Subject: Camera aircraft for our field crews, with stand

Hello,

We supply observation equipment to firms that build vehicles for forestry, rescue and pipeline patrol. They want a small unarmed aircraft to carry on board. Please design us a fixed-wing, battery-electric camera drone with a folding field stand. We expect to take 300 sets a year.

It must stay up for 2.5 hours and cruise at 60 km/h or more. Take-off mass may not exceed 6.5 kg, including 0.5 kg of camera equipment. Span is limited to 2.2 m. Taken apart, everything must fit a case 1.4 m long inside.

Our camera module sees daylight and heat. Its body is 33 x 21 x 34 mm, it weighs 65 g, and it has two M2 threads 18 mm apart in its back. It must be able to look all round, from the horizon to straight down, and its windows must survive every landing.

There is no runway. Crews launch with an elastic cord that pulls up to 150 N and ends in a steel ring of 20 mm bore. They land on grass and stubble. Where a clearing is too small to glide into, the aircraft must come down at 5.5 m/s or less.

Two people should have it ready within ten minutes with simple hand tools. Nobody should have to join loose wires to the wings or the tail.

The stand holds the complete aircraft for checks. It may weigh 1.5 kg, must stay upright on a slope of 8 degrees, and must fold flat by hand to less than 0.9 m.

This is a mid-priced product. Cost matters, because aircraft get damaged and parts get replaced, but not at the expense of flight time.

Regards

The designer's answer:

## What 2.5 hours asks for

I allow 5.5 kg at take-off with a 0.3 kg camera unit, so 5.7 kg (56 N) with the full payload. The wing has about 0.33 m² and cruises at 70 km/h (19.4 m/s), at a lift coefficient of 0.74.

- Propulsion: 56 N / 12 x 19.4 m/s = 91 W, assuming a lift-to-drag ratio of 12. At 60% efficiency that is 151 W.
- With 20 W for electronics the pack gives 171 W, or 7.9 A at 21.6 V.
- Cells of 5 Ah, four in parallel, would give 20 Ah / 7.9 A = 2.5 h, with no reserve for climb or an aged pack.
- Cells of 5.8 Ah give 23.2 Ah / 7.9 A = 2.9 h. At launch each must supply 34 A / 4 = 8.5 A.

A fifth cell in parallel would add 0.48 kg and make the pack too long for the hatch.

With 24 cells of about 72 g, case and protection board, that takes a 1.9 kg pack, a third of the aircraft. It sits in the nose and balances the motor in the tail. The camera hangs near the balance point, so a heavier one hardly changes the trim.

## Choices that shape the aircraft

| Question | Chosen | Alternative | Why it loses |
|---|---|---|---|
| Propeller | Folding, at the tail | At the nose | Its 320 mm disc turns between cord and launch peg, and in the camera's forward view |
| Tail | Two panels in a V | Fin and two stabilisers | Three panels and three root joints to carry and fit |
| Wing | Two panels on a tube | One piece | 1.98 m does not fit a 1.4 m case |
| Camera | Lowered through a belly door | Fixed under the belly | The ball would hang 61 mm below the belly and take each landing |
| Steep descent | Parachute | Steep glide | Too fast for a small clearing |
| Skins | Formed polycarbonate | Glass or carbon laminate | Lighter and stiffer, but six skins x 300 sets is 1,800 lay-ups a year |

## A wing that comes apart

I size for a 4 g pull-up: 112 N on each wing.

- **Joiner.** 112 N x 0.42 m = 47 N m. The 18 x 14 mm carbon tube has a section modulus of 363 mm³, so it sees 130 MPa.
- **Spar.** Beyond the joiner, 72 N x 0.3 m = 21.6 N m remains. Over 24 mm between the caps, each 8 x 1.5 mm carbon strip sees 75 MPa.
- **Skin.** 0.5 mm sheet buckles unless it is held, so foam stringers and two spars tie top to bottom.

Two M3 screws lock each wing and one locks each tail panel. Plugs with guide pins mate as the panels slide on. Their sockets float in foam collars, because the tubes set the position, not the plug.

## Launch and landing

The ring hangs on a 5 mm stainless peg behind the chin, raked 45 degrees aft. A forward pull drives the ring to the root. Once the line points more than about 55 degrees down, friction included, the ring slides off. With the full pull square to the peg at its very tip, 150 N x 13 mm / 12.3 mm³ = 159 MPa.

A cleat stops the battery: 1.9 kg x 150 N / 5.7 kg = 50 N.

The launch peg, a steel skid and a wooden keel take the landing. Without the keel, a touchdown about 6 degrees nose-up would strike the propeller. The motor controller brakes the propeller so that the blades can fold.

## Getting the parachute out

A pin frees the lid, a torsion spring throws it open, and two springs push out the pack. They fall from 22 N to 1.6 N over 54 mm, which is 0.64 J, or about 3 m/s for 0.13 kg. The 1.5 m canopy, at an assumed drag coefficient of 2.2, gives 4.8 m/s.

The riser pulls on two aluminium cheeks threaded on the wing tubes, over the balance point, so the aircraft hangs level.

## What each drive must do

- **Propeller.** 0.019 N m/A x 34 A = 0.65 N m at launch. That is 734 W from a 750 W motor, whose own bearings take the thrust. At 8,800 rpm each 9 g blade pulls about 540 N, so its 3 mm pin sees 38 MPa in double shear. Bending governs: 270 N x 3.8 mm / 2.65 mm³ = 387 MPa, where class 12.9 yields at 1,080 MPa.
- **Control surfaces.** A ruddervator at 120 km/h needs about 680 Pa x 0.0082 m² x 0.043 m x 0.4 = 0.1 N m. The servos are rated at 0.3 N m. The same type works the camera door.
- **Camera lift.** 0.5 kg weighs 4.9 N and guide friction adds about 3 N, against 10 N rated. The M4 screw locks itself, so the camera stays up without power.
- **Tilt.** 0.02 N m rated holds 0.2 kg up to 10 mm off the axis.

## A stand that folds onto itself

Two H-frames of 15 mm square tube pivot on two rails, and 150 N gas springs hold them against the rails' ends. The front pivots are 16 mm higher. The rear frame therefore folds first, flat on the rails, and the front one lies over it.

## Pieces and how they are made

At 300 sets a year, injection moulds for dozens of different curved parts would not pay. Printing needs no tools, but hollow parts need holes to let the powder out.

| Pieces | Material | Process |
|---|---|---|
| Fuselage shells, wing skins | Polycarbonate | Formed with draft, then routed |
| Hatches, fairings, tail panels, control surfaces, camera and parachute housings, nose and tail frames, wing root ribs | PA12 | Powder printing; bearing holes reamed |
| The five other fuselage frames, the other wing ribs, spar webs, battery tray | Birch plywood | Laser cut, slotted together |
| Stringers, socket collars | Foam | Laser cut |
| Keel | Cedar | Routed |
| Firewall, trunnion, riser spools | Aluminium 6061-T6 | Turned |
| Propeller yoke | Aluminium 7075-T6 | Sawn and milled |
| Stand tubes | Aluminium 6063-T6 | Sawn, drilled, welded |
| Stand plates and lugs | Aluminium 5052-H32 | Laser cut, welded |
| Stand cradles | Foam | Routed |

Motors, servos, carbon tubes, blades, batteries, camera, parachute and gas springs are bought.

## Wiring, assembly and service

The motor's supply and phase leads run along the right wall and most signals along the left. Each servo has its own fuse. An arming plug on the flank cuts the motor supply.

Both supply rails of the parachute latch hang on the one pack, and a dead pack could drop the aircraft on someone. A 7.4 V backup battery on the autopilot board therefore feeds latch and autopilot. If the pack fails in flight, the autopilot opens the parachute; on the ground it switches itself off. It checks the backup battery before each launch.

Frames and longerons are joined first, with the camera lift and wing tubes. Boards, most of the wiring and the turret follow while the sides are open. The right shell goes on, then the motor with its leads and the door, and the left shell closes the fuselage. Wings, tail and propeller come last.

The motor comes out by a side hatch, the wing and tail servos by their covers, and the turret by four screws through the open door. The video transmitter lifts out with the rear deck.

## Check against the brief

- **300 a year:** not shown. The processes suit it, but forming and printing hours must be worked out.
- **Endurance 2.5 h:** not shown. A new pack gives 2.9 h by calculation. Less a tenth for age and 1 Ah extra for a five-minute climb at 20 A, 19.9 Ah / 7.9 A = 2.5 h, with nothing over if the lift-to-drag ratio is below 12. Older packs must be replaced and the current measured in flight with the camera lowered; above 8 A, drag must come down.
- **Cruise 60 km/h:** 70 km/h intended, to be tested.
- **Take-off mass 6.5 kg:** 5.7 kg allowed with 0.5 kg of payload; to be weighed with the new door linkage.
- **Span 2.2 m:** met, 1.98 m.
- **Case 1.4 m:** met, 1.26 m with the blades folded aft.
- **Camera module:** met; the ball takes its 33 x 21 x 34 mm and has two screws 18 mm apart.
- **View all round:** missed. The open door hides a sector of about 60 degrees on the right, from the horizon to about 15 degrees below it. The launch peg also shows ahead. The door must swing on above the camera's horizon, which takes a new linkage. Can the buyer live with the peg in view?
- **Windows survive landing:** with the camera raised and the door shut, they lie at least 6 mm above the door, whose 1 mm skin is to be tested on stubble. Raising takes 5.5 s and the door 0.3 s, so a late abort is a risk: under the parachute the aircraft sinks 5.8 s x 4.8 m/s = 28 m meanwhile. Below 40 m over the landing place the autopilot therefore keeps the camera raised. If the pack fails while the camera is lowered, it stays down and its windows are at risk. This stays open: the backup battery must feed lift and door too.
- **Cord, 150 N:** met for the peg, 159 MPa where 304 steel yields at 205 MPa; the bonded chin cap is to be tested.
- **Landing on grass and stubble:** to be tested. The launch peg is the lowest point, about 19 mm below the skid, and may catch. If it does, it must retract after launch.
- **Descent 5.5 m/s:** 4.8 m/s calculated, to be tested.
- **Ready in ten minutes:** six screws and two hex keys, to be tested.
- **No loose wires at wings and tail:** met, by four guided plugs.
- **Stand holds the aircraft:** met. The balance point lies between the cradles, which leave door and propeller free.
- **Stand mass 1.5 kg:** met. Tubes 0.71 kg, plates 0.13 kg, gas springs 0.22 kg and 0.19 kg allowed for the rest make 1.25 kg, or 1.37 kg with straps and pegs.
- **Slope 8 degrees:** met. The joint centre of gravity is about 513 mm up and the feet are 100 mm to each side, so it tips at 11 degrees.
- **Stand folded, 0.9 m:** met, 0.78 m. Folding takes 2 x 150 N x 42 mm / 360 mm = 35 N at the cradle.
- **Cost:** not costed; a price per set must be worked out before release.

Weak spots, the first three still open:

- The margin of pitch stability is estimated at 2 to 13% of the mean chord, so the first flight must confirm it. If it falls short, the tail panels must grow. That flight carries 0.2 kg of lead in the nose, which adds 0.2 kg x 350 mm / 5.9 kg = 12 mm, or 7%.
- Cooling air passes through the fuselage and nothing is sealed, so it is no aircraft for rain. The buyer must say whether it has to be.

- Near the wing roots and tips the stringers stand further apart, and the skin is softer. A load test must show whether more are needed.
- The aircraft only lies in its cradles, and a gust can lift it. Two straps of 20 g, each round a crossbar and over the fuselage, hold it to the stand. Four ground pegs of 20 g, with cords over the rails, hold the stand. They are packed with it and take 0.12 kg of the 0.25 kg left.

## A door in view

The new door linkage and the backup supply to lift and door are not in the model that follows. They hold up the release, and so does the buyer's answer on the launch peg. The stand's straps and pegs and the lead for the first flight are bought, and not drawn either.

design.py (build123d, millimetres) builds the pieces and their assembly, and ends with product, the parts list, where each made piece names the folder of its shop programs. Its other words: bodies: what moves as one, the first standing still; joins: how the copies of a body hold; joints: a tree, each at 0 in the pose drawn; loops: pins that close a linkage; couples: gears, screws, belts and cables; springs: their two ends; cables: drawn only; order: each copy with the way it comes from, and how far; show: about six seconds of the product at work; yearly: how many are made in a year; spec: the ratings, loads, sizes and flows of such a product; drives: what moves each axis; tools: tool points with their payload; balances: it walks, flies, swims or balances; harnesses: wires and cables with their ends, holds and runs, cut to length. Part 1 of 5:

FILE: design.py
"""Fixed-wing camera drone with V-tail and folding pusher propeller, on its folding field stand.

Aircraft sizes: x aft from the nose, y toward the right wing, z up from the thrust line.
"""
import functools
import math

from build123d import *


CUT, KEEP = Mode.SUBTRACT, Mode.INTERSECT
LEFT, RIGHT = SIDES = -1, 1
X, Y, Z = Vector(1, 0, 0), Vector(0, 1, 0), Vector(0, 0, 1)
BOND, RIM = 0.15, 0.09  # glue line; half the glue line between two shells
PLAY = 2 * BOND  # by which a printed seat is larger than what it takes
PLY, PILOT, INSERT_HOLE = 3, 1.7, 4  # plywood; holes for 2.2 tapping screws and M3 heat-set inserts
SEAM, CUTTER_R = 0.5, 1.6  # gap round hatches; corners that a 3 mm cutter leaves
BLUNT = 0.8  # a printed edge that would run out thin is cut back to this thickness
PITCH, THRUST_HEIGHT = 3, 594  # attitude on the stand; height of the thrust line at the nose

# Fuselage rows: x, half width, bottom, top, widest line, fullness above and below it. Widths
HULL = [
    (0, 0, 6, 6, 6, 2, 2),
    (6, 18, -15, 24, 5, 2, 2),
    (24, 35, -40, 37, 3, 2.1, 2.1),
    (55, 50, -67, 49, 2, 2.2, 2.2),
    (105, 62, -84, 62, 3, 2.4, 2.6),
    (160, 67, -86, 70, 6, 2.5, 2.9),
    (240, 68, -86, 75, 10, 2.7, 3),
    (340, 68, -86, 72, 10, 3, 3),
    (420, 66, -86, 68, 8, 3, 3),
    (475, 63, -84, 65, 6, 2.9, 2.8),
    (526, 57, -72, 60, 4, 2.7, 2.6),
    (590, 49, -51, 54, 3, 2.4, 2.3),
    (680, 43, -41, 48, 3, 2.2, 2.1),
    (800, 40, -38, 43, 2, 2.1, 2),
    (920, 38, -36, 40, 2, 2, 2),
    (1020, 33, -32, 35, 1, 2, 2),
    (1065, 29, -29, 29, 0, 2, 2),
    (1100, 23, -23, 23, 0, 2, 2),
]
HULL_END, HULL_WALL = HULL[-1][0], 1.0
LINING, COAMING = HULL_WALL + BOND, 2.5  # depths under the skin between which the hatch ledges lie
DRAFT = math.tan(math.radians(2))  # the shells part on the centre plane
# Openings in the side view, and the radius of their corners
BATTERY_OPENING = [(66, 76), (72, 48), (258, 52), (298, 88), (150, 95)]
DECK_OPENING = [(441, 80), (495, 44), (640, 34), (650, 66), (560, 85)]
TAIL_OPENING = [(897, 56), (897, 36), (927, 36), (927, 56)]
BELLY_OPENING = [(282, -100), (313, -70), (410, -70), (440, -100)]
MOTOR_OPENING = [(985, -50), (985, 10), (1068, 10), (1068, -50)]  # in the right shell only
OPENING_R = 6
DECK_EDGE = range(-50, 51, 5)  # y of the points of the deck's front edge
DECK_WINDOW = [(468, 10), (473, 32), (484, 42), (520, 42), (598, 33), (630, 25), (630, 9), (612.5, 7)]  # right half, in plan; the autopilot board passes
MOTOR_HATCH_SCREWS = [(989.5, -19), (1063, -17)]  # x, z
# Cooling air: two ram scoops on the right, one ahead of the motor controller and one on the motor hatch, and three holes on each side of the motor
SCOOPS, SCOOP_SIZE, SCOOP_WALL = {"cabin": (146, 16), "motor": (1003, -18)}, (44, 15), 1.1
OUTLETS, OUTLET_D = [(1080, z) for z in (-17, 0, 17)], 10
SEAM_STRIP = 16, LINING + 0.9  # strips inside the shells' seam: their width, and the depth of their inner face
HATCH_TABS = {"nose": 69, "deck": 457, "tail": 892}  # x of the black tabs that hold each cover's front edge
TAB_SCREW, TAB_SEAT = -4, 1.2  # each tab's screw: its place along the tab and its seat over the skin
TAB_LENGTH, TAB_OVERLAP = 21, 2.5  # each cover is notched under its tab, so that it lies only this far beneath it
HATCH_KNOB, DECK_KNOB, TAIL_KNOB, DECK_SCREWS = 255, 618, 918, [(637, -7), (637, 7)]
COAMING_SCREW, TUB_SCREWS = 285.2, (487.5, 596.5)  # small heads along the back
WHIP_X, WHIP_HEIGHT = 204, 84
STUBS, STUB_HEIGHT = [(475, 10), (605, 2)], 56  # x and rake of each stub antenna
ANTENNA_SEAT, ANTENNA_NUT = 3.2, 2
CHIN, CHIN_SIZE, CHIN_RAKE = (102, 0, -71), (46, 26), 25
KEEL_LINE, KEEL_ENDS, KEEL_T, KEEL_R, KEEL_EDGE = [(560, -45), (829, -86), (1000, -20)], (602, 956), 8, 90, 3
SKID_X, SKID_Z, SKID_PITCH = 453, -90, 10
# The launch ring pulls on a raked peg behind the chin, 240 mm ahead of the centre of gravity, and drops off as the line swings down
HOOK_ROOT, HOOK_RAKE, HOOK_D, HOOK_REACH = (132, 0, -99), 45, 5, (-15, 14)
HOOK_SCREWS, HOOK_SEAT = [(x, y) for x in (94, 126) for y in (-6.5, 6.5)], -77

# Inner structure
FRAMES = {"cabin": 136, "front": 288, "main": 431, "rear": 654, "boom": 800}  # x of each front face
BEARER_Y, BEARER_FOOT, BEARER_TABS = 34.5, 35, (41, 53.5)  # two plates carry the wing tubes from the front frame to the main frame
MIDDLE_LONGERON = (FRAMES["main"], 50, 39), (FRAMES["rear"] + PLY, 33, 23)  # beside the deck opening
FRONT_LONGERON, REAR_LONGERON, LONGERON_D = (52, -5), (17, -16), 4
SHELVES = {"battery": -48, "avionics": -30}  # z of each underside
SHELF_TIES = 545  # where leads are tied to the avionics shelf, beside the parachute tub
NOSE_MOUTH, NOSE_LEDGE = 12, 56  # where the nose frame begins, and where its ledge under the battery tray ends
SEAM_STRIPS = {"Front belly strip": (FRAMES["cabin"] + PLY, FRAMES["front"], -1), "Middle belly strip": (FRAMES["main"] + PLY, FRAMES["rear"], -1),
               "Boom belly strip": (660, 955, -1), "Middle back strip": (FRAMES["front"] + PLY, FRAMES["main"], 1), "Boom back strip": (660, 878, 1),
               "Tail back strip": (968, 1086, 1)}
TAB, TRAY_HALF = 18, 46
# 6S4P pack of upright 21700 cells in rows of 2, 3, 4, 4, 4, 4 and 3, so that it reaches into the nose: its front face, the right half of its plan, its height
BATTERY_X, BATTERY_PLAN, BATTERY_H, STRAPS = 35, [(0, 17), (46, 44), (116, 44), (143, 28)], 76, (95, 122)
BATTERY_HALF, BATTERY_END, CLEAT = BATTERY_PLAN[1][1], BATTERY_X + BATTERY_PLAN[-1][0], (56, 5)  # it drops in between the nose frame and a cleat
CONTROLLER_SEAT, CONTROLLER_SIZE = (222, 59, 17), (60, 30, 12)  # on the right wall of the battery bay
POWER_BOARD, POWER_HOLES, POWER_Z = (76, 76), (66, 68), -4
POWER_PADS = ((-17, 24), 14, 4.4), ((-19, -27), 8.8, 2.9)  # place, pitch and hole for the battery lead and for the motor supply
PILOT_BOARD, PILOT_HOLES, PILOT_X = (52, 92), (44, 84), 463
BOARD_T, STANDOFF = 1.6, 8
ARMING = (246, 64, -30)  # mouth of the arming socket, on the right flank
LEAD_BRIDGE = (1046, 24.5, 5)  # where the motor's leads are tied, clear of its bell

# Wing: leading edge x, chord and thickness ratio at root and tip. Section and root chord
WING_ROOT, WING_TIP, HALF_SPAN = 72, 915, 990
ROOT_SECTION, TIP_SECTION = (270, 215, 0.14), (368, 136, 0.13)
WING_Z, WING_DROOP, CAMBER = 47, 0.5, 0.02
EDGE, SKIN, PRINT_WALL = 1.2, 0.5, 0.85  # trailing edge, formed skin, printed skin
UNDER_SKIN = SKIN + BOND
FAIRING_FLARE, FAIRING_EDGE = ((22, 3), (50, 2.2)), range(275, 481, 5)  # y and swell of the root fairing's inner sections; x of the points of its upper edge
# Tip fin rows: y, height over the chord plane, cant, leading edge x, chord, thickness ratio
FIN = [(WING_TIP, 0, 0, *TIP_SECTION), (940, 1, 8, 378, 127, 0.12), (960, 9, 36, 400, 107, 0.11), (974, 27, 66, 426, 86, 0.1),
       (981, 52, 77, 456, 63, 0.1), (986, 75, 79, 480, 48, 0.1), (988, 86, 79, 492, 40, 0.09), (HALF_SPAN - 1, 92, 79, 503, 24, 0.07)]
FIN_LIE = Rot(41, 0, 36)
ROOT_RIB, RIBS = 8, (180, 283, 440, 595, 690, 900)
SPAR, REAR_SPAR, WEB_T, CAP = 0.38, 0.76, 2, (8, 1.5)  # chord fractions, web, carbon cap
# Foam webs that tie the two skins together every 30 mm or less: chord fraction, inner and outer end, and where a notch lets a lead or hose cross
STRINGERS = [(0.13, 82, 896, 380), (0.25, 290, 896, 380), (0.52, 110, 686, 330), (0.65, 110, 686, None), (0.87, 82, 591, None)]
STRINGER_T, STRINGER_NOTCH = 3, 26
NOSE_LAND, NOSE_JOINTS = (0.008, 0.05), (369, 646)  # the strips on which the skins meet at the leading edge
JOINER, SLEEVE_D, JOINER_D, JOINER_BORE, JOINER_HALF = (338, 1.5), 20, 18, 14, 280
JOINER_FLOAT = 1.5  # between each end of the joiner and its stop, so that the wings seat on their fairings
REAR_ROD, REAR_ROD_D, REAR_ROD_HALF = (412, 3.8), 8, 100
LOCKS, LOCK_Y, TONGUE_Z = (363, 430), 66, (1, 7)  # wing lock screws
WING_PLUG, TAIL_PLUG, PLUG, COLLAR = (390, 4), (986, 0), (21, 5, 7), 2  # root connectors; each socket floats in a foam collar
AILERON, AILERON_HINGE, AILERON_HORN = (600, 895), 0.78, 790
PITOT_Y, PITOT_REACH, PITOT_NOTCH = 380, 44, (16, 11)
SENSOR_WAY, SENSOR_WINDOW = 0.455, (20, 28)  # chord fraction and size of the way to the airspeed sensor or the satellite receiver
GUARD_Y, GUARD_SIZE = 712, (10, 20)  # the black cap on the leading edge: chordwise and along the span
TIP_BLISTER, WING_STUD = (900, 0.38, 20, 9), (845, 0.41, 6, 5)  # on the upper skin: y, chord fraction, length and height

# Tail panel, measured along its own span from the boom's axis
TAIL_ANGLE, TAIL_Z, TAIL_LIE = 43, 5, Rot(0, 0, -16)
TAIL_ROOT, TAIL_TIP = 44, 262
TAIL_ROOT_SECTION, TAIL_TIP_SECTION = (895, 180, 0.11), (973, 135, 0.09)
TAIL_CAP = [(TAIL_TIP, TAIL_TIP_SECTION), (270, (977, 132, 0.08)), (276, (985, 124, 0.055)), (280, (998, 107, 0.02))]
RUDDER, RUDDER_HINGE, RUDDER_HORN = (TAIL_ROOT + 5, 239), 0.73, 120
TAIL_ROD_X, TAIL_ROD_D, TAIL_ROD_BORE, TAIL_ROD = 962, 6, 4, (8, 150)
TAIL_LOCK, TAIL_TONGUE, TAIL_LOCK_SEAT = (1012, 38.5), (11, 6), -6.5  # a screw across a tongue holds each panel on, as on the wings

# Servo and linkage, about the output axis (y)
SERVO_X, SERVO_Y, SERVO_T = (-6, 24), (-38, -3), 10
EAR_HOLES, EAR_Y, COVER_SCREW_Y, COVER_SEAT = (-9.3, 27.3), -11, -30, -6.2
COVER_MIDDLE, COVER_SIZE, WINDOW_R = (9, -21), (44, 51), 3.3
HOOD, HOOD_SIZE, HOOD_SCREW = (8, 2.5, -7.3), (33, 13.3), (-9.5, -12, -10.8)  # the blister over an aileron servo's arm: middle of its mouth, length and radius
ARM, LINK, THROW, PUSHROD_THREAD = 15, 39, 20, 8.5
LINK_Y, LINK_BALL, LINK_W, HORN_Y = 3.1, 4.75, 3.2, (-3.5, 1.5)
# Hinges of woven aramid: bonded with epoxy to bare lands before painting, and left dry over the gap, where only its filaments bend
TAPE_W, TAPE_T, HINGE_GAP, HINGE_BEVEL, FILM_T = 24, 0.2, 0.5, 28, 0.2

# Propulsion
FIREWALL_X, FIREWALL_T, FIREWALL_BORE, FIREWALL_SCREWS = 1093, 6, 10, [(side, z) for side in SIDES for z in (-16.4, 16.4)]
MOTOR_D, MOTOR_L, MOTOR_PCD, SHAFT_D, SHAFT_FLAT = 35, 42, 25, 6, 2.6
HUB_X, BLADE_PIVOT, BLADE_ROOT, GRUB_X = 1118, 17, (9, 8), 1117
YOKE_X, YOKE_HALF, YOKE_T, FORK_X, FORK_Y, FORK_W = (1111, 1123), 22, 15, 1112.7, 12.3, 8.2  # the forks' floors let the running blades cone forward
SPINNER = [(1101, 22), (1111, 17), (1122, 10.5), (1131, 5), (1135, 0)]
DRIVER_D, SHAFT_THREAD, TOMMY = 9, 7, (1131.5, 2)  # the shaft's shoulder and M6 end, left-hand so that the drag tightens it; the hole by which the spinner nut is tightened
BLADE = [(12, 7, 4.5, 0, 0), (24, 12, 3.6, 30, -1), (45, 23, 3, 30, -3), (70, 25, 2.4, 24, -5),
         (100, 20, 1.8, 18, -8), (128, 12, 1.3, 14, -10), (143, 4, 0.8, 12, -11)]  # from the pivot: station, chord, thickness, twist, sweep

# Camera unit
TURRET_X, BALL_Z, BALL_R, BALL_HALF, BALL_SPLIT, TURRET_R, LIFT = 376, -47, 34, 24, 17, 38, 66
CHEEK = (BALL_HALF + 1, BALL_HALF + 3)
TRUNNION, TRUNNION_SEAT, TRUNNION_SCREW = dict(d=7.98, bore=6.8, length=10, flange=17, flange_t=1), CHEEK[1] + 3.5, 6.3  # one screw holds it, and the 8 mm bore of its MR128 bearing slips on
PAN_D, PAN_H, PAN_BORE, PAN_PCD, PAN_LEAD = 35, 16, 13, (22, 28), (3, 13.5)
TILT_D, TILT_FACE, TILT_PCD, MOTOR_SEAT = 28, 13, (21, 16), 2.6
LENSES = [(-4, 8, 14), (-4, -9, 12)]  # y, z and diameter of the daylight and the thermal window
GUIDE_X, GUIDE_Y, GUIDE_D, LEAD_X, LEAD_PITCH = 420, 36, 4, 423, 0.7
GUIDE_BUSH, BEARING_SEAT = (5.5, GUIDE_D + 0.03, 4), 12.02  # wrapped bushes 4 x 5.5 x 4; both seats are reamed in a jig after printing
CARRIAGE_Z, CARRIAGE_BAR, LIFT_NUT_Z = (-1, 25), (PAN_H + 3, PAN_H + 9), 12
PLATE_SCREWS = [(x, side * y) for x, y in ((32, 27), (45, 24)) for side in SIDES]  # from the pan axis; a driver reaches them past the turret and through the frame's foot
LIFT_SCREWS, LIFT_MOTOR_HOLES = [(y, z) for y in (-31, 31) for z in (-55, -5)], [(0, -4.5), (0, 4.5)]  # N20 face: two M1.6, 9 apart
GROMMET = 10, 6, 1.5  # the lift hangs in the main frame on four sleeved silicone grommets: flange, waist, and the flange's height
LIFT_BACK, HOME = FRAMES["main"] - GROMMET[2], (GUIDE_X, -14)  # a Hall switch on the frame's head finds a magnet in the raised carriage
FACE_SCREWS, FACE_SEAT = (-24, 24), BALL_SPLIT + 2
LIFT_FOOT, LIFT_HEAD, LIFT_BAR = CARRIAGE_Z[0] - LIFT - 0.2, CARRIAGE_Z[1] + 0.2, 4
DOOR_AXIS, DOOR_KNUCKLES, DOOR_SWING, DOOR_HORN_X, DOOR_HORN = (52.5, -72.5), (322, 398), 135, 330, (14, 170)
DOOR_PULLS, DOOR_BORE = (137, 144), 2.03  # the pushrod's slant with the door shut and open; the eyes for pin and horn screw are reamed

# Parachute bay
LID_X, LID_HALF, TUB_FLOOR, LID_SWING = (494, 590), 28, -42, 180
LID_KNUCKLES, LID_BOX, LATCH, LATCH_STROKE = (12, 34), 9, (-16, 37), 6
LATCH_GUIDE, LATCH_MOUTH = 2.03, 3  # the latch pin bears in a reamed hole of the tub's wall; it runs there and in the lid's tab on a dry PTFE film
# Two springs under a plate throw the pack out at about 3 m/s once the latch lets the lid go: 22 N packed, 1.6 N at the end of the stroke
EJECTOR_SPRING = dict(wire=1.0, outer=17, active_coils=11, free_length=78, fitted_length=20)
EJECTOR_X, EJECTOR_T, EJECTOR_STROKE, EJECTOR_LUG, SPIGOT_BORE = (519, 565), 1.4, 54, 6, 12
LUG_ROOM = 2.5  # round the ejector's lugs where they pass the avionics shelf
SPRING_SEAT = TUB_FLOOR + EJECTOR_T
PACK_FLOOR = SPRING_SEAT + EJECTOR_SPRING["fitted_length"] + EJECTOR_T
# The riser's spliced eye lies round a spool over the centre of gravity; a second spool leads it out aft. Sized for an opening shock of 1.3 kN
RISER_X, RISER_D, RISER_NOTCH, RISER_HOLE = 370, 3, 12, 22
SPOOL_D, SPOOL_BORE, ANCHOR_Y, ANCHOR_T = 12, 4.2, 6.5, 2
ANCHOR, FAIRLEAD = SPOOLS = (RISER_X - 1, 46), (RISER_X + (SPOOL_D + RISER_D) / 2, 62)
COIL_R, COIL_WIRE, COIL_TURNS, COIL_PITCH, COIL_LEG = 2, 0.7, 27, 0.8, 7

# Stand: for each H-frame its pivot (x, z), lean, the way it folds, and the heights of crossbar, lug and cradle over the pivot
FRONT = dict(pivot=(139, 159), lean=4.5, way=1, bar=-22, lug=190, cradle=(309, 410), bracket=(29, 5, 45),
             plate=[(-14, 16), (-14, -50), (38, -50), (38, -13), (47, -4), (18, 25), (8, 16)])
REAR = dict(pivot=(619, 143), lean=1.5, way=-1, bar=33, lug=181, cradle=(339, 423), bracket=(-28, -1, 160),
            plate=[(17, 17), (-28, 17), (-41, -16), (-37, -30), (17, -30)])
ENDS = FRONT, REAR
TUBE, TUBE_WALL, TUBE_R, STAND_Y, RAIL_Z, PLATE_T, DISC_T = 15, 1.5, 1, 100, 120.5, 3, 1  # it stands on a slope of 10 degrees
PLATE_Y = STAND_Y + TUBE / 2 + DISC_T
CRADLE_W, CRADLE_T, SOCKET, SOCKET_W, SOCKET_R = 222, 30, 28, TUBE + 0.2, 3.1
LUG_REACH, LUG_R, ROSETTE_PCD, ROSETTE_CLOCK = 17, 14, 21, 98
BRACKET_PITCH, BRACKET_REACH, STUD_Y, DISC_PCD = 25, 15, 122, 21
DISC_PEG, DISC_PEG_HOLE = 2.6, 3  # the play lets a pivot disc's four printed pegs enter the laser-cut plate together
PACKER_T, LUG_HOLE = 2, 6  # packers under the lugs let them pass the rails and the other frame
LUG_Y = STAND_Y + TUBE / 2 + PACKER_T


# ---------------------------------------------------------------- shared features
def block(x, y, z, mode=Mode.ADD, at=Location()):
    """A box between two values on each axis."""
    x, y, z = sorted(x), sorted(y), sorted(z)
    add(at * Solid.make_box(x[1] - x[0], y[1] - y[0], z[1] - z[0], Plane((x[0], y[0], z[0]))), mode=mode)


def rod(d, start, end, mode=Mode.ADD, at=Location()):
    """A cylinder from one point to another."""
    way = Vector(end) - Vector(start)
    add(at * Solid.make_cylinder(d / 2, way.length, Plane(start, z_dir=way)), mode=mode)


def bore(d, start, end, at=Location()):
    rod(d, start, end, CUT, at)


def post(d, z0, z1, x=0, y=0, mode=Mode.ADD, at=Location()):
    """An upright cylinder."""
    rod(d, (x, y, z0), (x, y, z1), mode, at)


def rounded(points, radius=0, grow=0):
    """A face in the XY plane with rounded corners, grown or shrunk all round."""
    face = Face(Wire.make_polygon(points))
    face = face if face.normal_at().Z > 0 else Face(Wire.make_polygon(points[::-1]))
    face = face.fillet_2d(radius, face.vertices()) if radius else face
    return Face(face.outer_wire().offset_2d(grow)) if grow else face


def oblong(middle, size):
    return [(middle[0] + i * size[0] / 2, middle[1] + j * size[1] / 2) for i, j in ((-1, -1), (1, -1), (1, 1), (-1, 1))]


def symmetric(half):
    """An outline of the plan from its right half."""
    return half + [(x, -y) for x, y in half[::-1]]


def pad(points, radius, z0, z1, mode=Mode.ADD, at=Location()):
    """An outline of the plan, extruded between two heights."""
    add(at * Pos(0, 0, z0) * Solid.extrude(rounded(points, radius), (0, 0, z1 - z0)), mode=mode)


def cut_back(points, way):
    """Above z = 0, takes away what lies that way of a curve of the plan."""
    curve = Edge.make_spline([Vector(p) for p in points])
    rest = Wire.make_polygon([curve @ 1, curve @ 1 + way * 50, curve @ 0 + way * 50, curve @ 0], close=False)
    add(Solid.extrude(Face(Wire([curve, *rest.edges()])), Z * 100), mode=CUT)


def side_prism(points, radius=0, grow=0, half=120):
    """An outline of the side view, drawn right across."""
    return Solid.extrude(Plane.XZ.offset(half) * rounded(points, radius, grow), (0, 2 * half, 0))


def polar(r, degrees):
    return r * math.cos(math.radians(degrees)), r * math.sin(math.radians(degrees))


def bolt_circle(d, count, start=0):
    return [polar(d / 2, start + 360 * k / count) for k in range(count)]


def blend(a, b, t):
    return tuple(p + (q - p) * t for p, q in zip(a, b))


def seat(point, way):
    """The place of a fastener or a round piece whose own z points that way."""
    return Plane(point, z_dir=way).location


def spot(frame, *point):
    return (frame * Pos(*point)).position


def heading(frame, way):
    return spot(frame, way) - frame.position


def handed(frame, side):
    """A frame of the right side, or its twin on the left."""
    flip = lambda v: Vector(v.X, side * v.Y, v.Z)
    return Plane(flip(frame.position), flip(heading(frame, X)), flip(heading(frame, Z))).location


def outboard(side):
    """Turns a piece that both sides share so that its y points away from the fuselage."""
    return Rot(0, 0, 90 - 90 * side)


def laid(part, lie):
    """A swept or canted piece on axes of its own, as it lies in the printer."""
    with BuildPart() as turned_part:
        add(part.solid().transform_shape(Matrix(lie.inverse().wrapped.Transformation())))
    return turned_part.part


def mirrored(part):
    """The opposite hand of a piece."""
    with BuildPart() as other:
        add(part.mirror(Plane.XZ))
    return other.part


# ---------------------------------------------------------------- fuselage form
def hull_row(x):
    """The fuselage row at x, on curves that pass through HULL without overshoot and round off at the nose."""
    knots, u = [math.sqrt(r[0]) for r in HULL], math.sqrt(min(max(x, 0), HULL_END))
    k = min(sum(u >= v for v in knots), len(knots) - 1) - 1
    h = knots[k + 1] - knots[k]
    t = (u - knots[k]) / h

    def slope(j, i):
        p, q = ((HULL[m + 1][i] - HULL[m][i]) / (knots[m + 1] - knots[m]) for m in (max(j - 1, 0), min(j, len(HULL) - 2)))
        return 2 * p * q / (p + q) if p * q > 0 else 0

    return [(1 + 2 * t) * (1 - t) ** 2 * HULL[k][i] + t * (1 - t) ** 2 * h * slope(k, i)
            + t * t * (3 - 2 * t) * HULL[k + 1][i] + t * t * (t - 1) * h * slope(k + 1, i) for i in range(1, 7)]


@functools.cache
def hull_at(x, inset=0):
    """The same row, a wall's thickness inside the skin (outside it, if negative)."""
    near = [(hull_row(x + inset * math.sin(a)), inset * math.cos(a)) for a in (math.radians(d) for d in range(-90, 91, 5))]
    least, most = (min, max) if inset >= 0 else (max, min)
    return (least(r[0] - d for r, d in near), most(r[1] + d for r, d in near), least(r[2] - d for r, d in near), *hull_row(x)[3:])


def hull_z(x, y, way=1, inset=0):
    """Height of the back (way 1) or of the belly (way -1) at a point of the plan."""
    half, bottom, top, mid, above, below = hull_at(x, inset)
    high, n = (top - mid, above) if way > 0 else (mid - bottom, below)
    return mid + way * (high - DRAFT * abs(y)) * max(1 - (abs(y) / half) ** n, 0) ** (1 / n)


def hull_y(x, z, inset=0):
    """Half width of the fuselage at a point of the side view."""
    low, high, way = 0, hull_at(x, inset)[0], 1 if z > hull_at(x, inset)[3] else -1
    for _ in range(24):
        y = (low + high) / 2
        low, high = (y, high) if way * (hull_z(x, y, way, inset) - z) > 0 else (low, y)
    return low


def hull_curve(x, inset, side):
    """One side of the section at x, from crown to belly."""
    half, bottom, top, mid, above, below = hull_at(x, inset)
    points = []
    for k in range(17):
        s, c = math.sin(k * math.pi / 16) * (0 < k < 16), math.cos(k * math.pi / 16)
        high, n = (top - mid, above) if c > 0 else (mid - bottom, below)
        r = (s ** n + abs(c) ** n) ** (-1 / n)
        points.append(Vector(x, side * half * r * s, mid + (high - DRAFT * half * r * s) * r * c))
    leads = [Vector(0, way * side, -DRAFT) * half * math.pi / 16 for way in (1, -1)]
    return Edge.make_spline(points, leads, parameters=list(range(17)), scale=False)


def hull_stations(inset):
    return [inset + d for d in (0.1, 1, 3, 7, 13, 22, 34, 50, 70)] + list(range(95, 700, 30)) + list(range(735, 1020, 40)) + [1045, 1075, HULL_END]


@functools.cache
def hull(inset=0):
    """The fuselage as one solid, or the room inside a wall of that thickness."""
    return Solid.make_loft([Wire([hull_curve(x, inset, side) for side in SIDES]) for x in hull_stations(inset)])


@functools.cache
def hull_layer(outer, inner):
    """What lies between two depths under the skin."""
    with BuildPart() as layer:
        add(hull(outer))
        add(hull(inner), mode=CUT)
    return layer.part


def on_back(x, y=0, rake=None):
    """A seat on the fuselage's back, square to it unless a rake is given."""
    rake = math.degrees(math.atan((hull_z(x - 2, y) - hull_z(x + 2, y)) / 4)) if rake is None else rake
    return Pos(x, y, hull_z(x, y)) * Rot(0, rake, 0)


def on_side(x, z):
    """A seat on the fuselage's right side, square to it."""
    return seat((x, hull_y(x, z), z), (hull_y(x - 1, z) - hull_y(x + 1, z), 2, hull_y(x, z - 1) - hull_y(x, z + 1)))


def on_belly(x, y):
    return seat((x, y, hull_z(x, y, -1)), -Z)


def firewall_screw(side, z):
    return handed(on_side(FIREWALL_X + FIREWALL_T / 2 + 0.4, z), side) * Pos(0, 0, 0.12)


def tab_screw(which):
    return on_back(HATCH_TABS[which]) * Pos(TAB_SCREW, 0, 0)


# ---------------------------------------------------------------- aerofoils
def foil_z(section, f, way, camber):
    """Height of the upper (1) or lower (-1) side of a NACA four-digit section at chord fraction f."""
    _, chord, ratio = section
    half = 5 * ratio * (0.2969 * math.sqrt(f) - 0.126 * f - 0.3516 * f ** 2 + 0.2843 * f ** 3 - 0.1036 * f ** 4)
    return chord * (4 * camber * f * (1 - f) + way * half) + way * f * EDGE / 2


FRACTIONS = [(k / 14) ** 2 for k in range(15)]


def foil_wire(section, y, camber, z=0, cant=0):
    """A whole section in the plane across the span at y."""
    up = Vector(0, -math.sin(math.radians(cant)), math.cos(math.radians(cant)))
    spots = [(f, 1) for f in FRACTIONS[:0:-1]] + [(f, -1) for f in FRACTIONS]
    points = [Vector(section[0] + f * section[1], y, z) + up * foil_z(section, f, way, camber) for f, way in spots]
    return Wire([Edge.make_spline(points, parameters=list(range(len(points)))), Edge.make_line(points[-1], points[0])])


def room_z(section, f, way, camber, inset):
    """The same height, a wall's thickness inside."""
    slope = (foil_z(section, f + 0.001, way, camber) - foil_z(section, f, way, camber)) / (0.001 * section[1])
    return foil_z(section, f, way, camber) - way * inset * math.hypot(1, slope)


def room_wire(section, y, camber, inset, chord, z=0, cant=0):
    """The room inside a section, between two chord fractions."""
    up = Vector(0, -math.sin(math.radians(cant)), math.cos(math.radians(cant)))
    steps = [(math.sqrt(chord[0]) * (1 - k / 10) + math.sqrt(chord[1]) * k / 10) ** 2 for k in range(11)]
    top, bottom = ([Vector(section[0] + f * section[1], y, z) + up * room_z(section, f, way, camber, inset) for f in steps[::way]] for way in (1, -1))
    return Wire([Edge.make_spline(top, parameters=list(range(11))), Edge.make_line(top[-1], bottom[0]),
                 Edge.make_spline(bottom, parameters=list(range(11))), Edge.make_line(bottom[-1], top[0])])


class Panel:
    """A straight-tapered right wing or tail panel, with its control surface's hinge and servo."""

    def __init__(self, span, sections, camber, flap, hinge, horn):
        self.span, self.sections, self.camber, self.flap, self.fraction = span, sections, camber, flap, hinge
        line = (self.point(span[1], hinge) - self.point(span[0], hinge)).normalized()
        self.hinge = Plane(self.point(horn, hinge), line.cross(Z), line.cross(Z).cross(line)).location
        self.tape = self.film(sum(flap) / 2, hinge)
        drop = self.hinge.position.Z - (self.point(horn, 0.66).Z + self.point(horn, 0.66, -1).Z) / 2
        self.servo = self.hinge * Pos(-LINK, 0, -drop)
        self.lever = drop + ARM
        self.servo_throw = math.ceil(math.degrees(math.asin(self.lever * math.sin(math.radians(THROW)) / ARM)))

    def section(self, y):
        (x0, c0, t0), (x1, c1, t1) = self.sections
        x, chord, thick = blend((x0, c0, c0 * t0), (x1, c1, c1 * t1), (y - self.span[0]) / (self.span[1] - self.span[0]))
        return x, chord, thick / chord

    def point(self, y, f, way=1, inset=0):
        section = self.section(y)
        return Vector(section[0] + f * section[1], y, room_z(section, f, way, self.camber, inset))

    def film(self, y, f, way=1):
        """The place of a film that is stuck on the upper or lower skin."""
        line = self.point(self.span[1], f, way) - self.point(self.span[0], f, way)
        normal = (self.point(y, f + 0.02, way) - self.point(y, f - 0.02, way)).cross(line) * way
        return Plane(self.point(y, f, way), line.cross(normal), normal).location * Pos(0, 0, 0.04)

    def middle(self, y, f):
        return (self.point(y, f) + self.point(y, f, -1)) / 2

    def solid(self, y0, y1):
        return Solid.make_loft([foil_wire(self.section(y), y, self.camber) for y in (y0, y1)], True)

    def room(self, y0, y1, inset, chord):
        return Solid.make_loft([room_wire(self.section(y), y, self.camber, inset, chord) for y in (y0, y1)], True)

    def skin_line(self, y, way, inset=0):
        """Points of the upper or lower skin from nose to trailing edge."""
        section, points = self.section(y), []
        for f in FRACTIONS[1:]:
            along = (self.point(y, f + 1e-6, way) - self.point(y, f, way)).normalized()
            points.append(self.point(y, f, way) + Vector(along.Z, 0, -along.X) * way * inset)
        return [Vector(section[0] + inset, y, way * RIM), *points]


WING = Panel((WING_ROOT, WING_TIP), (ROOT_SECTION, TIP_SECTION), CAMBER, AILERON, AILERON_HINGE, AILERON_HORN)
TAIL = Panel((TAIL_ROOT, TAIL_TIP), (TAIL_ROOT_SECTION, TAIL_TIP_SECTION), 0, RUDDER, RUDDER_HINGE, RUDDER_HORN)
WING_SEAT = Pos(0, 0, WING_Z) * Rot(-WING_DROOP, 0, 0)
TAIL_SEAT = Pos(0, 0, TAIL_Z) * Rot(TAIL_ANGLE, 0, 0)
LEVEL = Pos(0, WING_ROOT, 0) * Rot(WING_DROOP, 0, 0) * Pos(0, -WING_ROOT, 0)  # the joiner's frame, seen from the wing
CENTRE = Pos(0, 0, (WING_SEAT * LEVEL).position.Z)  # the same frame, seen from the fuselage


# ---------------------------------------------------------------- fuselage skin
OPENINGS = BATTERY_OPENING, DECK_OPENING, TAIL_OPENING, BELLY_OPENING
SHELL_HOLES = [(x, z + CENTRE.position.Z, d) for (x, z), d in ((JOINER, SLEEVE_D + 1), (WING_PLUG, 16), (REAR_ROD, 12))]
TAIL_HOLES = [(TAIL_ROD_X, TAIL_ROD_D + 1), (TAIL_PLUG[0], 10)]


def shell_openings(side):
    x, z = SCOOPS["cabin"]
    return [*OPENINGS, MOTOR_OPENING, oblong((x + 16, z), (24, 18)), oblong(ARMING[::2], (24, 14))] if side == RIGHT else OPENINGS


def shell_drillings():
    """Seat and diameter of each small hole, as they lie on a right-hand shell."""
    return [*[(on_belly(x, y), 3.2) for x, y in [(SKID_X, SKID_PITCH / 2), *HOOK_SCREWS] if y > 0], *[(tab_screw(which), 3) for which in HATCH_TABS],
            (on_back(COAMING_SCREW), 2.4), (on_back(FAIRLEAD[0], rake=0), RISER_HOLE), *[(on_side(x, z), OUTLET_D) for x, z in OUTLETS],
            *[(firewall_screw(side, z), 2.7) for side, z in FIREWALL_SCREWS if side == RIGHT]]


def fuselage_shell(side):
    with BuildPart() as shell:
        add(hull_layer(0, HULL_WALL))
        block((-1, HULL_END - 1), (RIM, 100), (-100, 100), KEEP)
        add([side_prism(opening, OPENING_R) for opening in shell_openings(side)], mode=CUT)
        add([Solid.make_cylinder(d / 2, 100, Plane((x, 0, z), z_dir=Y)) for x, z, d in SHELL_HOLES], mode=CUT)
        for x, d in TAIL_HOLES:
            bore(d, (x, 20, 0), (x, 50, 0), TAIL_SEAT)
        add([place * Pos(0, 0, -3) * Solid.make_cylinder(d / 2, 5) for place, d in shell_drillings()], mode=CUT)
    return shell.part


def make_right_shell():
    return fuselage_shell(RIGHT)


def make_left_shell():
    return mirrored(fuselage_shell(LEFT))


def cover(opening):
    """The skin inside an opening, less the seam."""
    add(hull_layer(0, HULL_WALL))
    add(side_prism(opening, OPENING_R, -SEAM), mode=KEEP)


def doubled_cover(opening, patch):
    """The same, thickened inside under a patch of the plan."""
    with BuildPart(mode=Mode.PRIVATE) as hollow:
        add(hull(HULL_WALL))
        add(Solid.extrude(rounded(patch, 4, -SEAM), Z * 100), mode=CUT)
    add(hull_layer(0, COAMING))
    add(side_prism(opening, OPENING_R, -SEAM), mode=KEEP)
    add(hollow.part, mode=CUT)


def pilot_boss(place, depth=9):
    """A boss under a ledge for a tapping screw."""
    post(6, -depth, -2.2, at=place)
    post(PILOT, -10, 0, mode=CUT, at=place)


def ledge(opening, window, tab):
    """The ledge under an opening's edge, with a window in plan and a tongue under the cover's tab."""
    add(side_prism(opening, OPENING_R, 5))
    pad(oblong((4, 0), (20, 12)), 4, -4, 1, at=tab_screw(tab))
    add(hull_layer(LINING, COAMING), mode=KEEP)
    pad(window, 4, 0, 100, CUT)
    pilot_boss(tab_screw(tab))


def screw_boss(place, hole):
    """A boss that hangs from a ledge."""
    post(9, -9, -1.8, at=place)
    post(hole, -10, 0, mode=CUT, at=place)


def screw_seat(place, d, hole, depth=0.8):
    """A flat seat on a cover, with its hole."""
    post(d, -depth, 0.5, at=place)
    post(hole, -5, 2, mode=CUT, at=place)


def tab_notch(which):
    pad(oblong((-TAB_OVERLAP, 0), (TAB_LENGTH, 10)), 2, -5, 3, CUT, on_back(HATCH_TABS[which]))


def make_battery_hatch():
    with BuildPart() as hatch:
        doubled_cover(BATTERY_OPENING, oblong((WHIP_X, 0), (24, 24)))
        tab_notch("nose")
        screw_seat(on_back(HATCH_KNOB), 11, 3.4)
        screw_seat(on_back(WHIP_X, rake=2), 9, 3.3, ANTENNA_SEAT)
    return hatch.part


def make_battery_coaming():
    with BuildPart() as coaming:
        edge = [(82, 20), (100, 35), (122, 44.5), (200, 50), (266, 50), (266, 9), (249.5, 7)]
        ledge(BATTERY_OPENING, symmetric(edge), "nose")
        pilot_boss(on_back(COAMING_SCREW), 7)
        block((FRAMES["front"] - BOND, 320), (-70, 70), (0, 90), CUT)
        screw_boss(on_back(HATCH_KNOB), INSERT_HOLE)
    return coaming.part


def make_deck_coaming():
    with BuildPart() as coaming:
        ledge(DECK_OPENING, symmetric(DECK_WINDOW), "deck")
        for x, y in DECK_SCREWS:
            pilot_boss(on_back(x, y))
        screw_boss(on_back(DECK_KNOB), INSERT_HOLE)
    return coaming.part


def make_tail_cover():
    with BuildPart() as lid:
        cover(TAIL_OPENING)
        tab_notch("tail")
        screw_seat(on_back(TAIL_KNOB), 11, 3.4)
    return lid.part


def make_tail_coaming():
    with BuildPart() as coaming:
        ledge(TAIL_OPENING, oblong((TAIL_KNOB - 12, 0), (11, 18)), "tail")
        screw_boss(on_back(TAIL_KNOB), INSERT_HOLE)
    return coaming.part


def scoop_form(which, wall=0):
    """A ram scoop with its mouth forward, or the room inside it."""
    x, z = SCOOPS[which]
    place = on_side(x + SCOOP_SIZE[0] / 2, z)
    inward = -heading(place, Z)
    place = Plane(place.position, X - inward * inward.X, inward).location * Pos(-SCOOP_SIZE[0] / 2, 0, 1)
    with BuildPart(mode=Mode.PRIVATE) as form:
        add(place * spheroid(SCOOP_SIZE[0] - 2 * wall, SCOOP_SIZE[1] - wall))
        block((-60, 0), (-30, 30), (-30, 30), CUT, place)
    return form.part


def make_air_scoop():
    with BuildPart() as flange:
        add(scoop_form("cabin", -4))
        add(hull(-BOND - SCOOP_WALL), mode=KEEP)
    with BuildPart() as scoop:
        add([scoop_form("cabin"), flange.part])
        add(scoop_form("cabin", SCOOP_WALL), mode=CUT)
        add(hull(-BOND), mode=CUT)
    return scoop.part


def make_motor_hatch():
    with BuildPart() as scoop:
        add(scoop_form("motor"))
        add(hull(0.5), mode=CUT)
    with BuildPart() as hatch:
        cover(MOTOR_OPENING)
        block((0, HULL_END), (SEAM, 50), (-50, 50), KEEP)
        add(scoop.part)
        add(scoop_form("motor", SCOOP_WALL), mode=CUT)
        for x, z in MOTOR_HATCH_SCREWS:
            screw_seat(on_side(x, z), 5, 2.4, 0.5)
    return hatch.part


def make_motor_coaming():
    x, y, z = LEAD_BRIDGE
    with BuildPart() as bridge:
        block((x - 3.5, x + 3.5), (y, 40), (z - 2, z + 2))
        block((x - 1.8, x + 1.8), (y + 1.2, 40), (z - 2, z + 2), CUT)
        add(hull(2), mode=KEEP)
    with BuildPart() as coaming:
        add(hull_layer(LINING, COAMING))
        add(side_prism(MOTOR_OPENING, OPENING_R, 5), mode=KEEP)
        block((0, HULL_END), (-5, 50), (-50, 50), KEEP)
        pad(oblong((1026, 0), (64, MOTOR_D + 3)), 4, 0, 100, CUT, Rot(-127, 0, 0))  # the motor passes
        add(bridge.part)
        for screw in MOTOR_HATCH_SCREWS:
            pilot_boss(on_side(*screw), 7)
    return coaming.part


def make_hatch_tab(which):
    """Its underside rises toward its free end, so that the cover can tilt as it is drawn out."""
    place = on_back(HATCH_TABS[which])
    with BuildPart() as tab:
        pad(oblong((0, 0), (TAB_LENGTH, 9)), 4, -3, 2.2, at=place)
        chamfer(tab.faces().sort_by(Axis.Z)[-1].edges(), 0.7)
        add(hull(-0.02), mode=CUT)
        add(place * side_prism([(TAB_LENGTH / 2 - 6, -1), (TAB_LENGTH / 2 + 1, 1), (TAB_LENGTH / 2 + 1, -3), (TAB_LENGTH / 2 - 6, -3)], half=6), mode=CUT)
        post(2.4, -3, 3, mode=CUT, at=tab_screw(which))
        post(4.6, TAB_SEAT, 3, mode=CUT, at=tab_screw(which))
    return tab.part


def spheroid(length, radius):
    """A spindle about x, with its seam on top."""
    half = Edge.make_ellipse(length, radius, Plane.XZ, 0, 180)
    return Solid.revolve(Face(Wire([half, Edge.make_line(half @ 1, half @ 0)])), 360, Axis.X)


HOOK = seat(HOOK_ROOT, (polar(1, HOOK_RAKE)[0], 0, -polar(1, HOOK_RAKE)[1]))


def make_chin_cap():
    place = Pos(CHIN) * Rot(0, CHIN_RAKE, 0)
    with BuildPart() as hollow:
        add(place * spheroid(CHIN_SIZE[0] - 4, CHIN_SIZE[1] - 2.5))
        block((HOOK_SCREWS[0][0] - 5, 160), (-10, 10), (-120, -40), CUT)  # a solid spine for the launch hook and its screws
    with BuildPart() as cap:
        add(place * spheroid(*CHIN_SIZE))
        add([hollow.part, hull(-BOND)], mode=CUT)
        post(HOOK_D + PLAY, HOOK_REACH[0] - 0.1, HOOK_REACH[1], mode=CUT, at=HOOK)
        for x, y in HOOK_SCREWS:
            post(2.3, HOOK_SEAT - 16.3, HOOK_SEAT, x, y, CUT)
    return cap.part


def make_launch_hook():
    return make_tube(HOOK_D, 0, HOOK_REACH[1] - HOOK_REACH[0])


def make_hook_block():
    """Backs the chin cap inside the belly, and covers the seam there."""
    with BuildPart() as backing:
        block((HOOK_SCREWS[0][0] - 10, FRAMES["cabin"] - BOND), (-11, 11), (-90, HOOK_SEAT))
        pad(oblong((110, 0), (22, 16)), 3, -90, HOOK_SEAT, CUT)
        add(hull(LINING + 0.4), mode=KEEP)
        add(seam_strip(NOSE_LEDGE + BOND, FRAMES["cabin"] - BOND, -1, 36))
        for x, y in HOOK_SCREWS:
            post(3.2, -90, HOOK_SEAT, x, y, CUT)
    return backing.part


def seam_strip(x0, x1, way, width=SEAM_STRIP[0]):
    """A strip inside the seam of the back (way 1) or the belly (way -1), on which both shells are bonded."""
    with BuildPart(mode=Mode.PRIVATE) as strip:
        add(hull_layer(LINING, SEAM_STRIP[1]))
        block((x0, x1), (-width / 2, width / 2), (0, way * 100), KEEP)
    return strip.part


def make_seam_strip(name):
    x0, x1, way = SEAM_STRIPS[name]
    x, z = FAIRLEAD
    with BuildPart() as strip:
        if way < 0 and x0 < SKID_X < x1:  # backing for the belly skid
            pad(oblong((SKID_X, 0), (12, SEAM_STRIP[0] + 2)), 3, SKID_Z, -74)
            add(hull(LINING + 0.1), mode=KEEP)
        if way > 0 and x0 < x < x1:  # a collar with a rounded lip lines the riser's hole
            add(on_back(x) * Pos(0, 0, -0.7) * Solid.make_torus(RISER_HOLE / 2 - 1.25, 1))
            post(RISER_HOLE - 1, -2.1, -0.7, at=on_back(x))
        add(seam_strip(x0 + BOND, x1 - BOND, way, RISER_HOLE + 8 if way > 0 and x0 < x < x1 else SEAM_STRIP[0]))
        post(RISER_HOLE - 4, -5, -0.7, mode=CUT, at=on_back(x))
        bore(SPOOL_D + 0.6, (x, -ANCHOR_Y, z), (x, ANCHOR_Y, z))
        for side in SIDES:
            post(2.3, SKID_Z, -70, SKID_X, side * SKID_PITCH / 2, CUT)
    return strip.part


def keel_plate(grow=0, edge=KEEL_EDGE):
    """The keel before it is fitted to the belly."""
    with BuildPart() as plate:
        with BuildSketch(Plane.XZ) as outline:
            Polygon(*[(x, z - 2 * grow) for x, z in KEEL_LINE], (KEEL_LINE[-1][0], 0), (KEEL_LINE[0][0], 0), align=None)
            fillet(outline.vertices().sort_by(Axis.Y)[0], KEEL_R)
        extrude(amount=KEEL_T / 2 + grow, both=True)
        if edge:
            fillet([e for e in plate.edges() if abs(e.center().Y) > 1 and e.center().Z < -40], edge)
    return plate.part


def keel_top():
    """The belly's centre line over the keel, a glue line below it."""
    return [(x, hull_z(x, 0, -1, -0.1)) for x in range(KEEL_ENDS[0] - 12, KEEL_ENDS[1] + 20, 10)]


def make_keel(edge=KEEL_EDGE):
    with BuildPart() as keel:
        add(keel_plate(edge=edge))
        block(KEEL_ENDS, (-9, 9), (-100, 0), KEEP)
        with BuildSketch(Plane.XZ):
            with BuildLine():
                top = Spline(*keel_top())
                Polyline(top @ 1, ((top @ 1).X, 5), ((top @ 0).X, 5), top @ 0)
            make_face()
        extrude(amount=KEEL_T, both=True, mode=CUT)
    return keel.part


def make_keel_skid():
    with BuildPart() as skid:
        add(keel_plate(1.6))
        add(side_prism([(782, -76), (830, -79.5), (829, -95), (800, -95)]), mode=KEEP)
        add(keel_plate(0.06), mode=CUT)
    return skid.part


def make_skid_pad():
    with BuildPart() as foot:
        pad(oblong((SKID_X, 0), (8, 18)), 3, SKID_Z, -80)
        add(hull(-BOND), mode=CUT)
        for side in SIDES:
            post(3.2, SKID_Z, -70, SKID_X, side * SKID_PITCH / 2, CUT)
    return foot.part


def make_belly_skid():
    with BuildPart() as skid:
        pad([(-5, -10), (4, -10), (14, -2.5), (14, 2.5), (4, 10), (-5, 10)], 2, 0, 1.5)
        with Locations(*[(0, side * SKID_PITCH / 2) for side in SIDES]):
            Hole(1.6)
    return skid.part


def flared(section, grow):
    """A root section that swells toward the fuselage."""
    x, chord, ratio = section
    return x - 2 * grow, chord + 3 * grow, (chord * ratio + 2 * grow) / (chord + 3 * grow)


def plug_pocket(place, y0, y1, at=Location()):
    block((place[0] - PLUG[0] / 2 - BOND, place[0] + PLUG[0] / 2 + BOND), (y0, y1), (place[1] - PLUG[2] / 2 - BOND, place[1] + PLUG[2] / 2 + BOND), CUT, at)


def socket_pocket(place, face, at=Location()):
    """Room for a socket in its collar, with a ledge behind that takes the push, and a slot for its wires."""
    x, z = place
    for grow, start in ((COLLAR + 0.05, face - PLUG[1] - 0.1), (-1, 0)):
        block((x - PLUG[0] / 2 - grow, x + PLUG[0] / 2 + grow), (start, face + 1), (z - PLUG[2] / 2 - grow, z + PLUG[2] / 2 + grow), CUT, at)


def lock_seat(x):
    """Height of the seat of a wing lock screw."""
    return round(foil_z(ROOT_SECTION, (x - ROOT_SECTION[0]) / ROOT_SECTION[1], 1, CAMBER))


def fairing_edge(x):
    """The y at which the wing fairing stands BLUNT above the fuselage's back."""
    (y0, _), (y1, _) = FAIRING_FLARE
    y = y1
    for _ in range(4):
        section = flared(ROOT_SECTION, blend(*FAIRING_FLARE, (y - y0) / (y1 - y0))[1])
        top = spot(WING_SEAT, x, y, foil_z(section, (x - section[0]) / section[1], 1, CAMBER))
        y = hull_y(x, top.Z - BLUNT, -BOND)
    return y


@functools.cache
def make_right_wing_fairing():
    """Its edge is cut back where it would run out thin on the fuselage's back."""
    face = WING_ROOT - 0.3
    with BuildPart() as fairing:
        add(Solid.make_loft([foil_wire(flared(ROOT_SECTION, grow), y, CAMBER) for y, grow in (*FAIRING_FLARE, (face, 0))]))
        add(WING_SEAT.inverse() * hull(-BOND), mode=CUT)
        cut_back([(x, fairing_edge(x)) for x in FAIRING_EDGE], -Y)
        for (x, z), d in ((JOINER, SLEEVE_D + PLAY), (REAR_ROD, REAR_ROD_D + PLAY), ((308, 2), 20)):
            bore(d, (x, 0, z), (x, 80, z), LEVEL)
        socket_pocket(WING_PLUG, face, LEVEL)
        for x in LOCKS:
            block((x - 6.3, x + 6.3), (0, 80), (TONGUE_Z[0] - 0.4, TONGUE_Z[1] + 0.1), CUT, LEVEL)
            post(3.4, -2, 30, x, LOCK_Y, CUT, LEVEL)
            post(8, lock_seat(x), 30, x, LOCK_Y, CUT, LEVEL)
    return fairing.part


def make_left_wing_fairing():
    return mirrored(make_right_wing_fairing())

@functools.cache
def make_right_tail_fairing():
    (x, y), (wide, thick) = TAIL_LOCK, TAIL_TONGUE
    with BuildPart() as fairing:
        add(Solid.make_loft([foil_wire(flared(TAIL.section(s), grow), s, 0) for s, grow in ((16, 2), (TAIL_ROOT - 0.3, 0))], True))
        add(TAIL_SEAT.inverse() * hull(-BOND), mode=CUT)
        bore(TAIL_ROD_D + PLAY, (TAIL_ROD_X, 10, 0), (TAIL_ROD_X, 50, 0))
        block((x - wide / 2 - BOND, x + wide / 2 + BOND), (y - 4.8, 50), (-thick / 2 - 0.1, thick / 2 + 0.2), CUT)
        post(3.4, -20, thick / 2 + 1, x, y, CUT)
        post(6.2, -20, TAIL_LOCK_SEAT, x, y, CUT)
        socket_pocket(TAIL_PLUG, TAIL_ROOT - 0.3)
        for chord in ((0.05, 0.33), (0.71, 0.88)):
            add(TAIL.room(10, TAIL_ROOT + 1, 1.3, chord), mode=CUT)
    return fairing.part


def make_left_tail_fairing():
    return mirrored(make_right_tail_fairing())


# ---------------------------------------------------------------- fuselage structure
ACROSS = Plane.YZ.location  # sketches across the fuselage: y, z, and x as their height
# For each frame: its windows (y, z, width, height), the shelves that it takes, and its longerons
FRAME_CUTS = {
    "cabin": ([(0, -69, 50, 12)], (), FRONT_LONGERON),
    "front": ([(0, -4, 52, 52), (-49, 15, 20, 24), (49, 15, 20, 24), (0, -73, 50, 9), (5, -58, 14, 10)], ("battery",), FRONT_LONGERON),
    "main": ([(0, 0, 46, 36), (-49, 18, 18, 30), (49, 18, 18, 30), (0, 50, 52, 16), (0, -46, 46, 18)], ("avionics",), FRONT_LONGERON),
    "rear": ([(0, 13, 54, 38)], ("avionics",), REAR_LONGERON),
    "boom": ([(0, 9, 54, 36)], (), REAR_LONGERON),
}


def bulkhead(x, thick):
    """A plate that fills the fuselage at its narrower face."""
    at = x if x < 200 else x + thick
    add(Solid.extrude(Pos(x - at, 0, 0) * Face(Wire([hull_curve(at, LINING, side) for side in SIDES])), X * thick))


def make_frame(name):
    x, (windows, shelves, longeron) = FRAMES[name], FRAME_CUTS[name]
    through = x - 1, x + PLY + 1
    with BuildPart() as frame:
        bulkhead(x, PLY)
        for y, z, *size in windows:
            pad(oblong((y, z), size), min(size) / 3, *through, CUT, ACROSS)
        for shelf in shelves:
            pad(oblong((0, SHELVES[shelf] + PLY / 2), (TAB + 0.2, PLY + 0.2)), 0, *through, CUT, ACROSS)
        for side in SIDES if longeron else ():
            post(LONGERON_D + 0.2, *through, side * longeron[0], longeron[1], CUT, ACROSS)
        if name == "cabin":
            block(through, (-70, 70), (36, 80), CUT)
            block(through, (-TRAY_HALF - 0.1, TRAY_HALF + 0.1), (SHELVES["battery"] - 0.1, 80), CUT)
        for side in SIDES:
            if name in ("front", "main"):
                for z in BEARER_TABS:
                    pad(oblong((side * BEARER_Y, z), (PLY + 0.2, 7.2)), 0, *through, CUT, ACROSS)
            if name in ("main", "rear"):
                start, end = MIDDLE_LONGERON
                _, y, z = blend(start, end, (x + PLY / 2 - start[0]) / (end[0] - start[0]))
                post(LONGERON_D + 0.4, *through, side * y, z, CUT, ACROSS)
            if name == "boom":  # notches for the seam strips
                half = SEAM_STRIP[0] / 2 + BOND
                with BuildSketch(Plane.YZ.offset(x)) as notch:
                    with BuildLine():
                        floor = ThreePointArc([(y, hull_z(x + PLY, y, side, SEAM_STRIP[1] + 0.05)) for y in (-half, 0, half)])
                        Polyline(floor @ 1, (half, side * 60), (-half, side * 60), floor @ 0)
                    make_face()
                extrude(notch.sketch, PLY, X, mode=CUT)
        if name == "main":
            for y, z in LIFT_SCREWS:
                post(GROMMET[1], *through, y, z, CUT, ACROSS)
        if name == "front":
            for y, z in oblong((0, POWER_Z), POWER_HOLES):
                post(3.2, *through, y, z, CUT, ACROSS)
    return frame.part


def make_nose_frame():
    """A cup that lines the nose: its wall stops the battery, and its ledge carries the tray."""
    with BuildPart() as wall:
        block((BATTERY_X - PLY, BATTERY_X), (-60, 60), (-70, 60))
        block((BATTERY_X, NOSE_LEDGE), (-10, 10), (-80, SHELVES["battery"] - 0.1))
        add(hull(2), mode=KEEP)
        for z in (-22, 10):
            post(24, BATTERY_X - PLY, BATTERY_X, 0, z, CUT, ACROSS)
    with BuildPart() as cup:
        add(hull_layer(LINING, COAMING))
        pad(symmetric([(NOSE_MOUTH, 60), (BATTERY_X, 60), (BATTERY_X, 10), (NOSE_LEDGE, 10)]), 0, -90, 90, KEEP)
        extrude(Face(Wire([hull_curve(NOSE_MOUTH + BLUNT, COAMING, side) for side in SIDES])), 2 * BLUNT, both=True, mode=CUT)
        add(wall.part)
    return cup.part


CLEAT_X, CLEAT_TENONS = BATTERY_END + 0.5, (-17, 17)


def make_battery_tray():
    end = FRAMES["front"]
    with BuildPart() as tray:
        pad(symmetric([(42, 14), (58, 32), (84, TRAY_HALF - 3), (130, TRAY_HALF), (end - 0.1, TRAY_HALF)]), 3, 0, PLY)
        block((end - 1, end + PLY), (-TAB / 2, TAB / 2), (0, PLY))
        for side in SIDES:
            block((STRAPS[0] - 11, STRAPS[1] + 11), (side * (BATTERY_HALF - 0.1), side * 60), (0, PLY), CUT)
        for x, size in ((110, (48, 44)), (236, (76, 62))):
            pad(oblong((x, 0), size), 8, 0, PLY, CUT)
        for y in CLEAT_TENONS:
            pad(oblong((CLEAT_X + PLY / 2, y), (PLY + 0.2, TAB + 0.2)), 0, 0, PLY, CUT)
    return tray.part


def make_battery_cleat():
    """Stops the pack against the launch; y runs up from the tray."""
    with BuildPart() as cleat:
        pad(oblong((0, CLEAT[1] / 2), CLEAT), 1, 0, PLY)
        for y in CLEAT_TENONS:
            block((y - TAB / 2, y + TAB / 2), (-PLY - 2, 1), (0, PLY))
    return cleat.part


def make_wing_bearer():
    x0, x1 = FRAMES["front"] + PLY + 0.1, FRAMES["main"] - 0.1
    with BuildPart() as bearer:
        with BuildSketch(Plane.XZ):
            with BuildLine():
                top = Spline(*[(x, hull_z(x, BEARER_Y + PLY / 2, 1, LINING)) for x in (x0 + (x1 - x0) * k / 7 for k in range(8))])
                Polyline(top @ 1, (x1, BEARER_FOOT), (400, BEARER_FOOT), (350, BEARER_FOOT - 8), (326, BEARER_FOOT - 8), (x0, BEARER_FOOT), top @ 0)
            make_face()
            with Locations(*[(x, z) for x in (x0, x1) for z in BEARER_TABS]):
                Rectangle(2 * PLY, 7)
        extrude(amount=PLY / 2, both=True)
        for (x, z), d in ((JOINER, SLEEVE_D), (REAR_ROD, REAR_ROD_D)):
            bore(d + 0.2, (x, -PLY, z), (x, PLY, z), CENTRE)
    return bearer.part


def make_avionics_shelf():
    """The parachute tub hangs through it."""
    x0, x1 = FRAMES["main"] + PLY, FRAMES["rear"]
    with BuildPart() as floor:
        pad(symmetric([(x0 + 0.1, 42), (SHELF_TIES, 39), (592, 37), (x1 - 0.1, 24)]), 3, 0, PLY)
        block((x0 - PLY, x1 + PLY), (-TAB / 2, TAB / 2), (0, PLY))
        pad(oblong((PILOT_X, 0), (PILOT_BOARD[0] + 3, PILOT_BOARD[1] + 4)), 5, 0, PLY)
        for x, y in oblong((PILOT_X, 0), PILOT_HOLES):
            post(3.2, 0, PLY, x, y, CUT)
        pad(oblong((PILOT_X, 0), (32, 60)), 8, 0, PLY, CUT)
        pad(lid_outline(-0.5), 7, 0, PLY, CUT)
        pad(oblong(LID_MIDDLE, (LID_SIZE[0] - 2 + 2 * LUG_ROOM, EJECTOR_LUG + 2 * LUG_ROOM)), 1, 0, PLY, CUT)
        pad(oblong((SHELF_TIES, 0), (6, 2 * LID_HALF + 4)), 1, 0, PLY, CUT)
        pad(oblong((622, 0), (42, 30)), 8, 0, PLY, CUT)
    return floor.part


def make_controller_tray():
    """A flat seat on two rails that follow the right shell."""
    (x, y, z), (length, width, _) = CONTROLLER_SEAT, CONTROLLER_SIZE
    with BuildPart() as tray:
        block((x - length / 2, x + length / 2), (y, 80), (z - width / 2, z + width / 2))
        block((x - length / 2, x + length / 2), (y + 1.2, 80), (z - width / 2 + 3, z + width / 2 - 3), CUT)
        add(hull(LINING), mode=KEEP)
    return tray.part
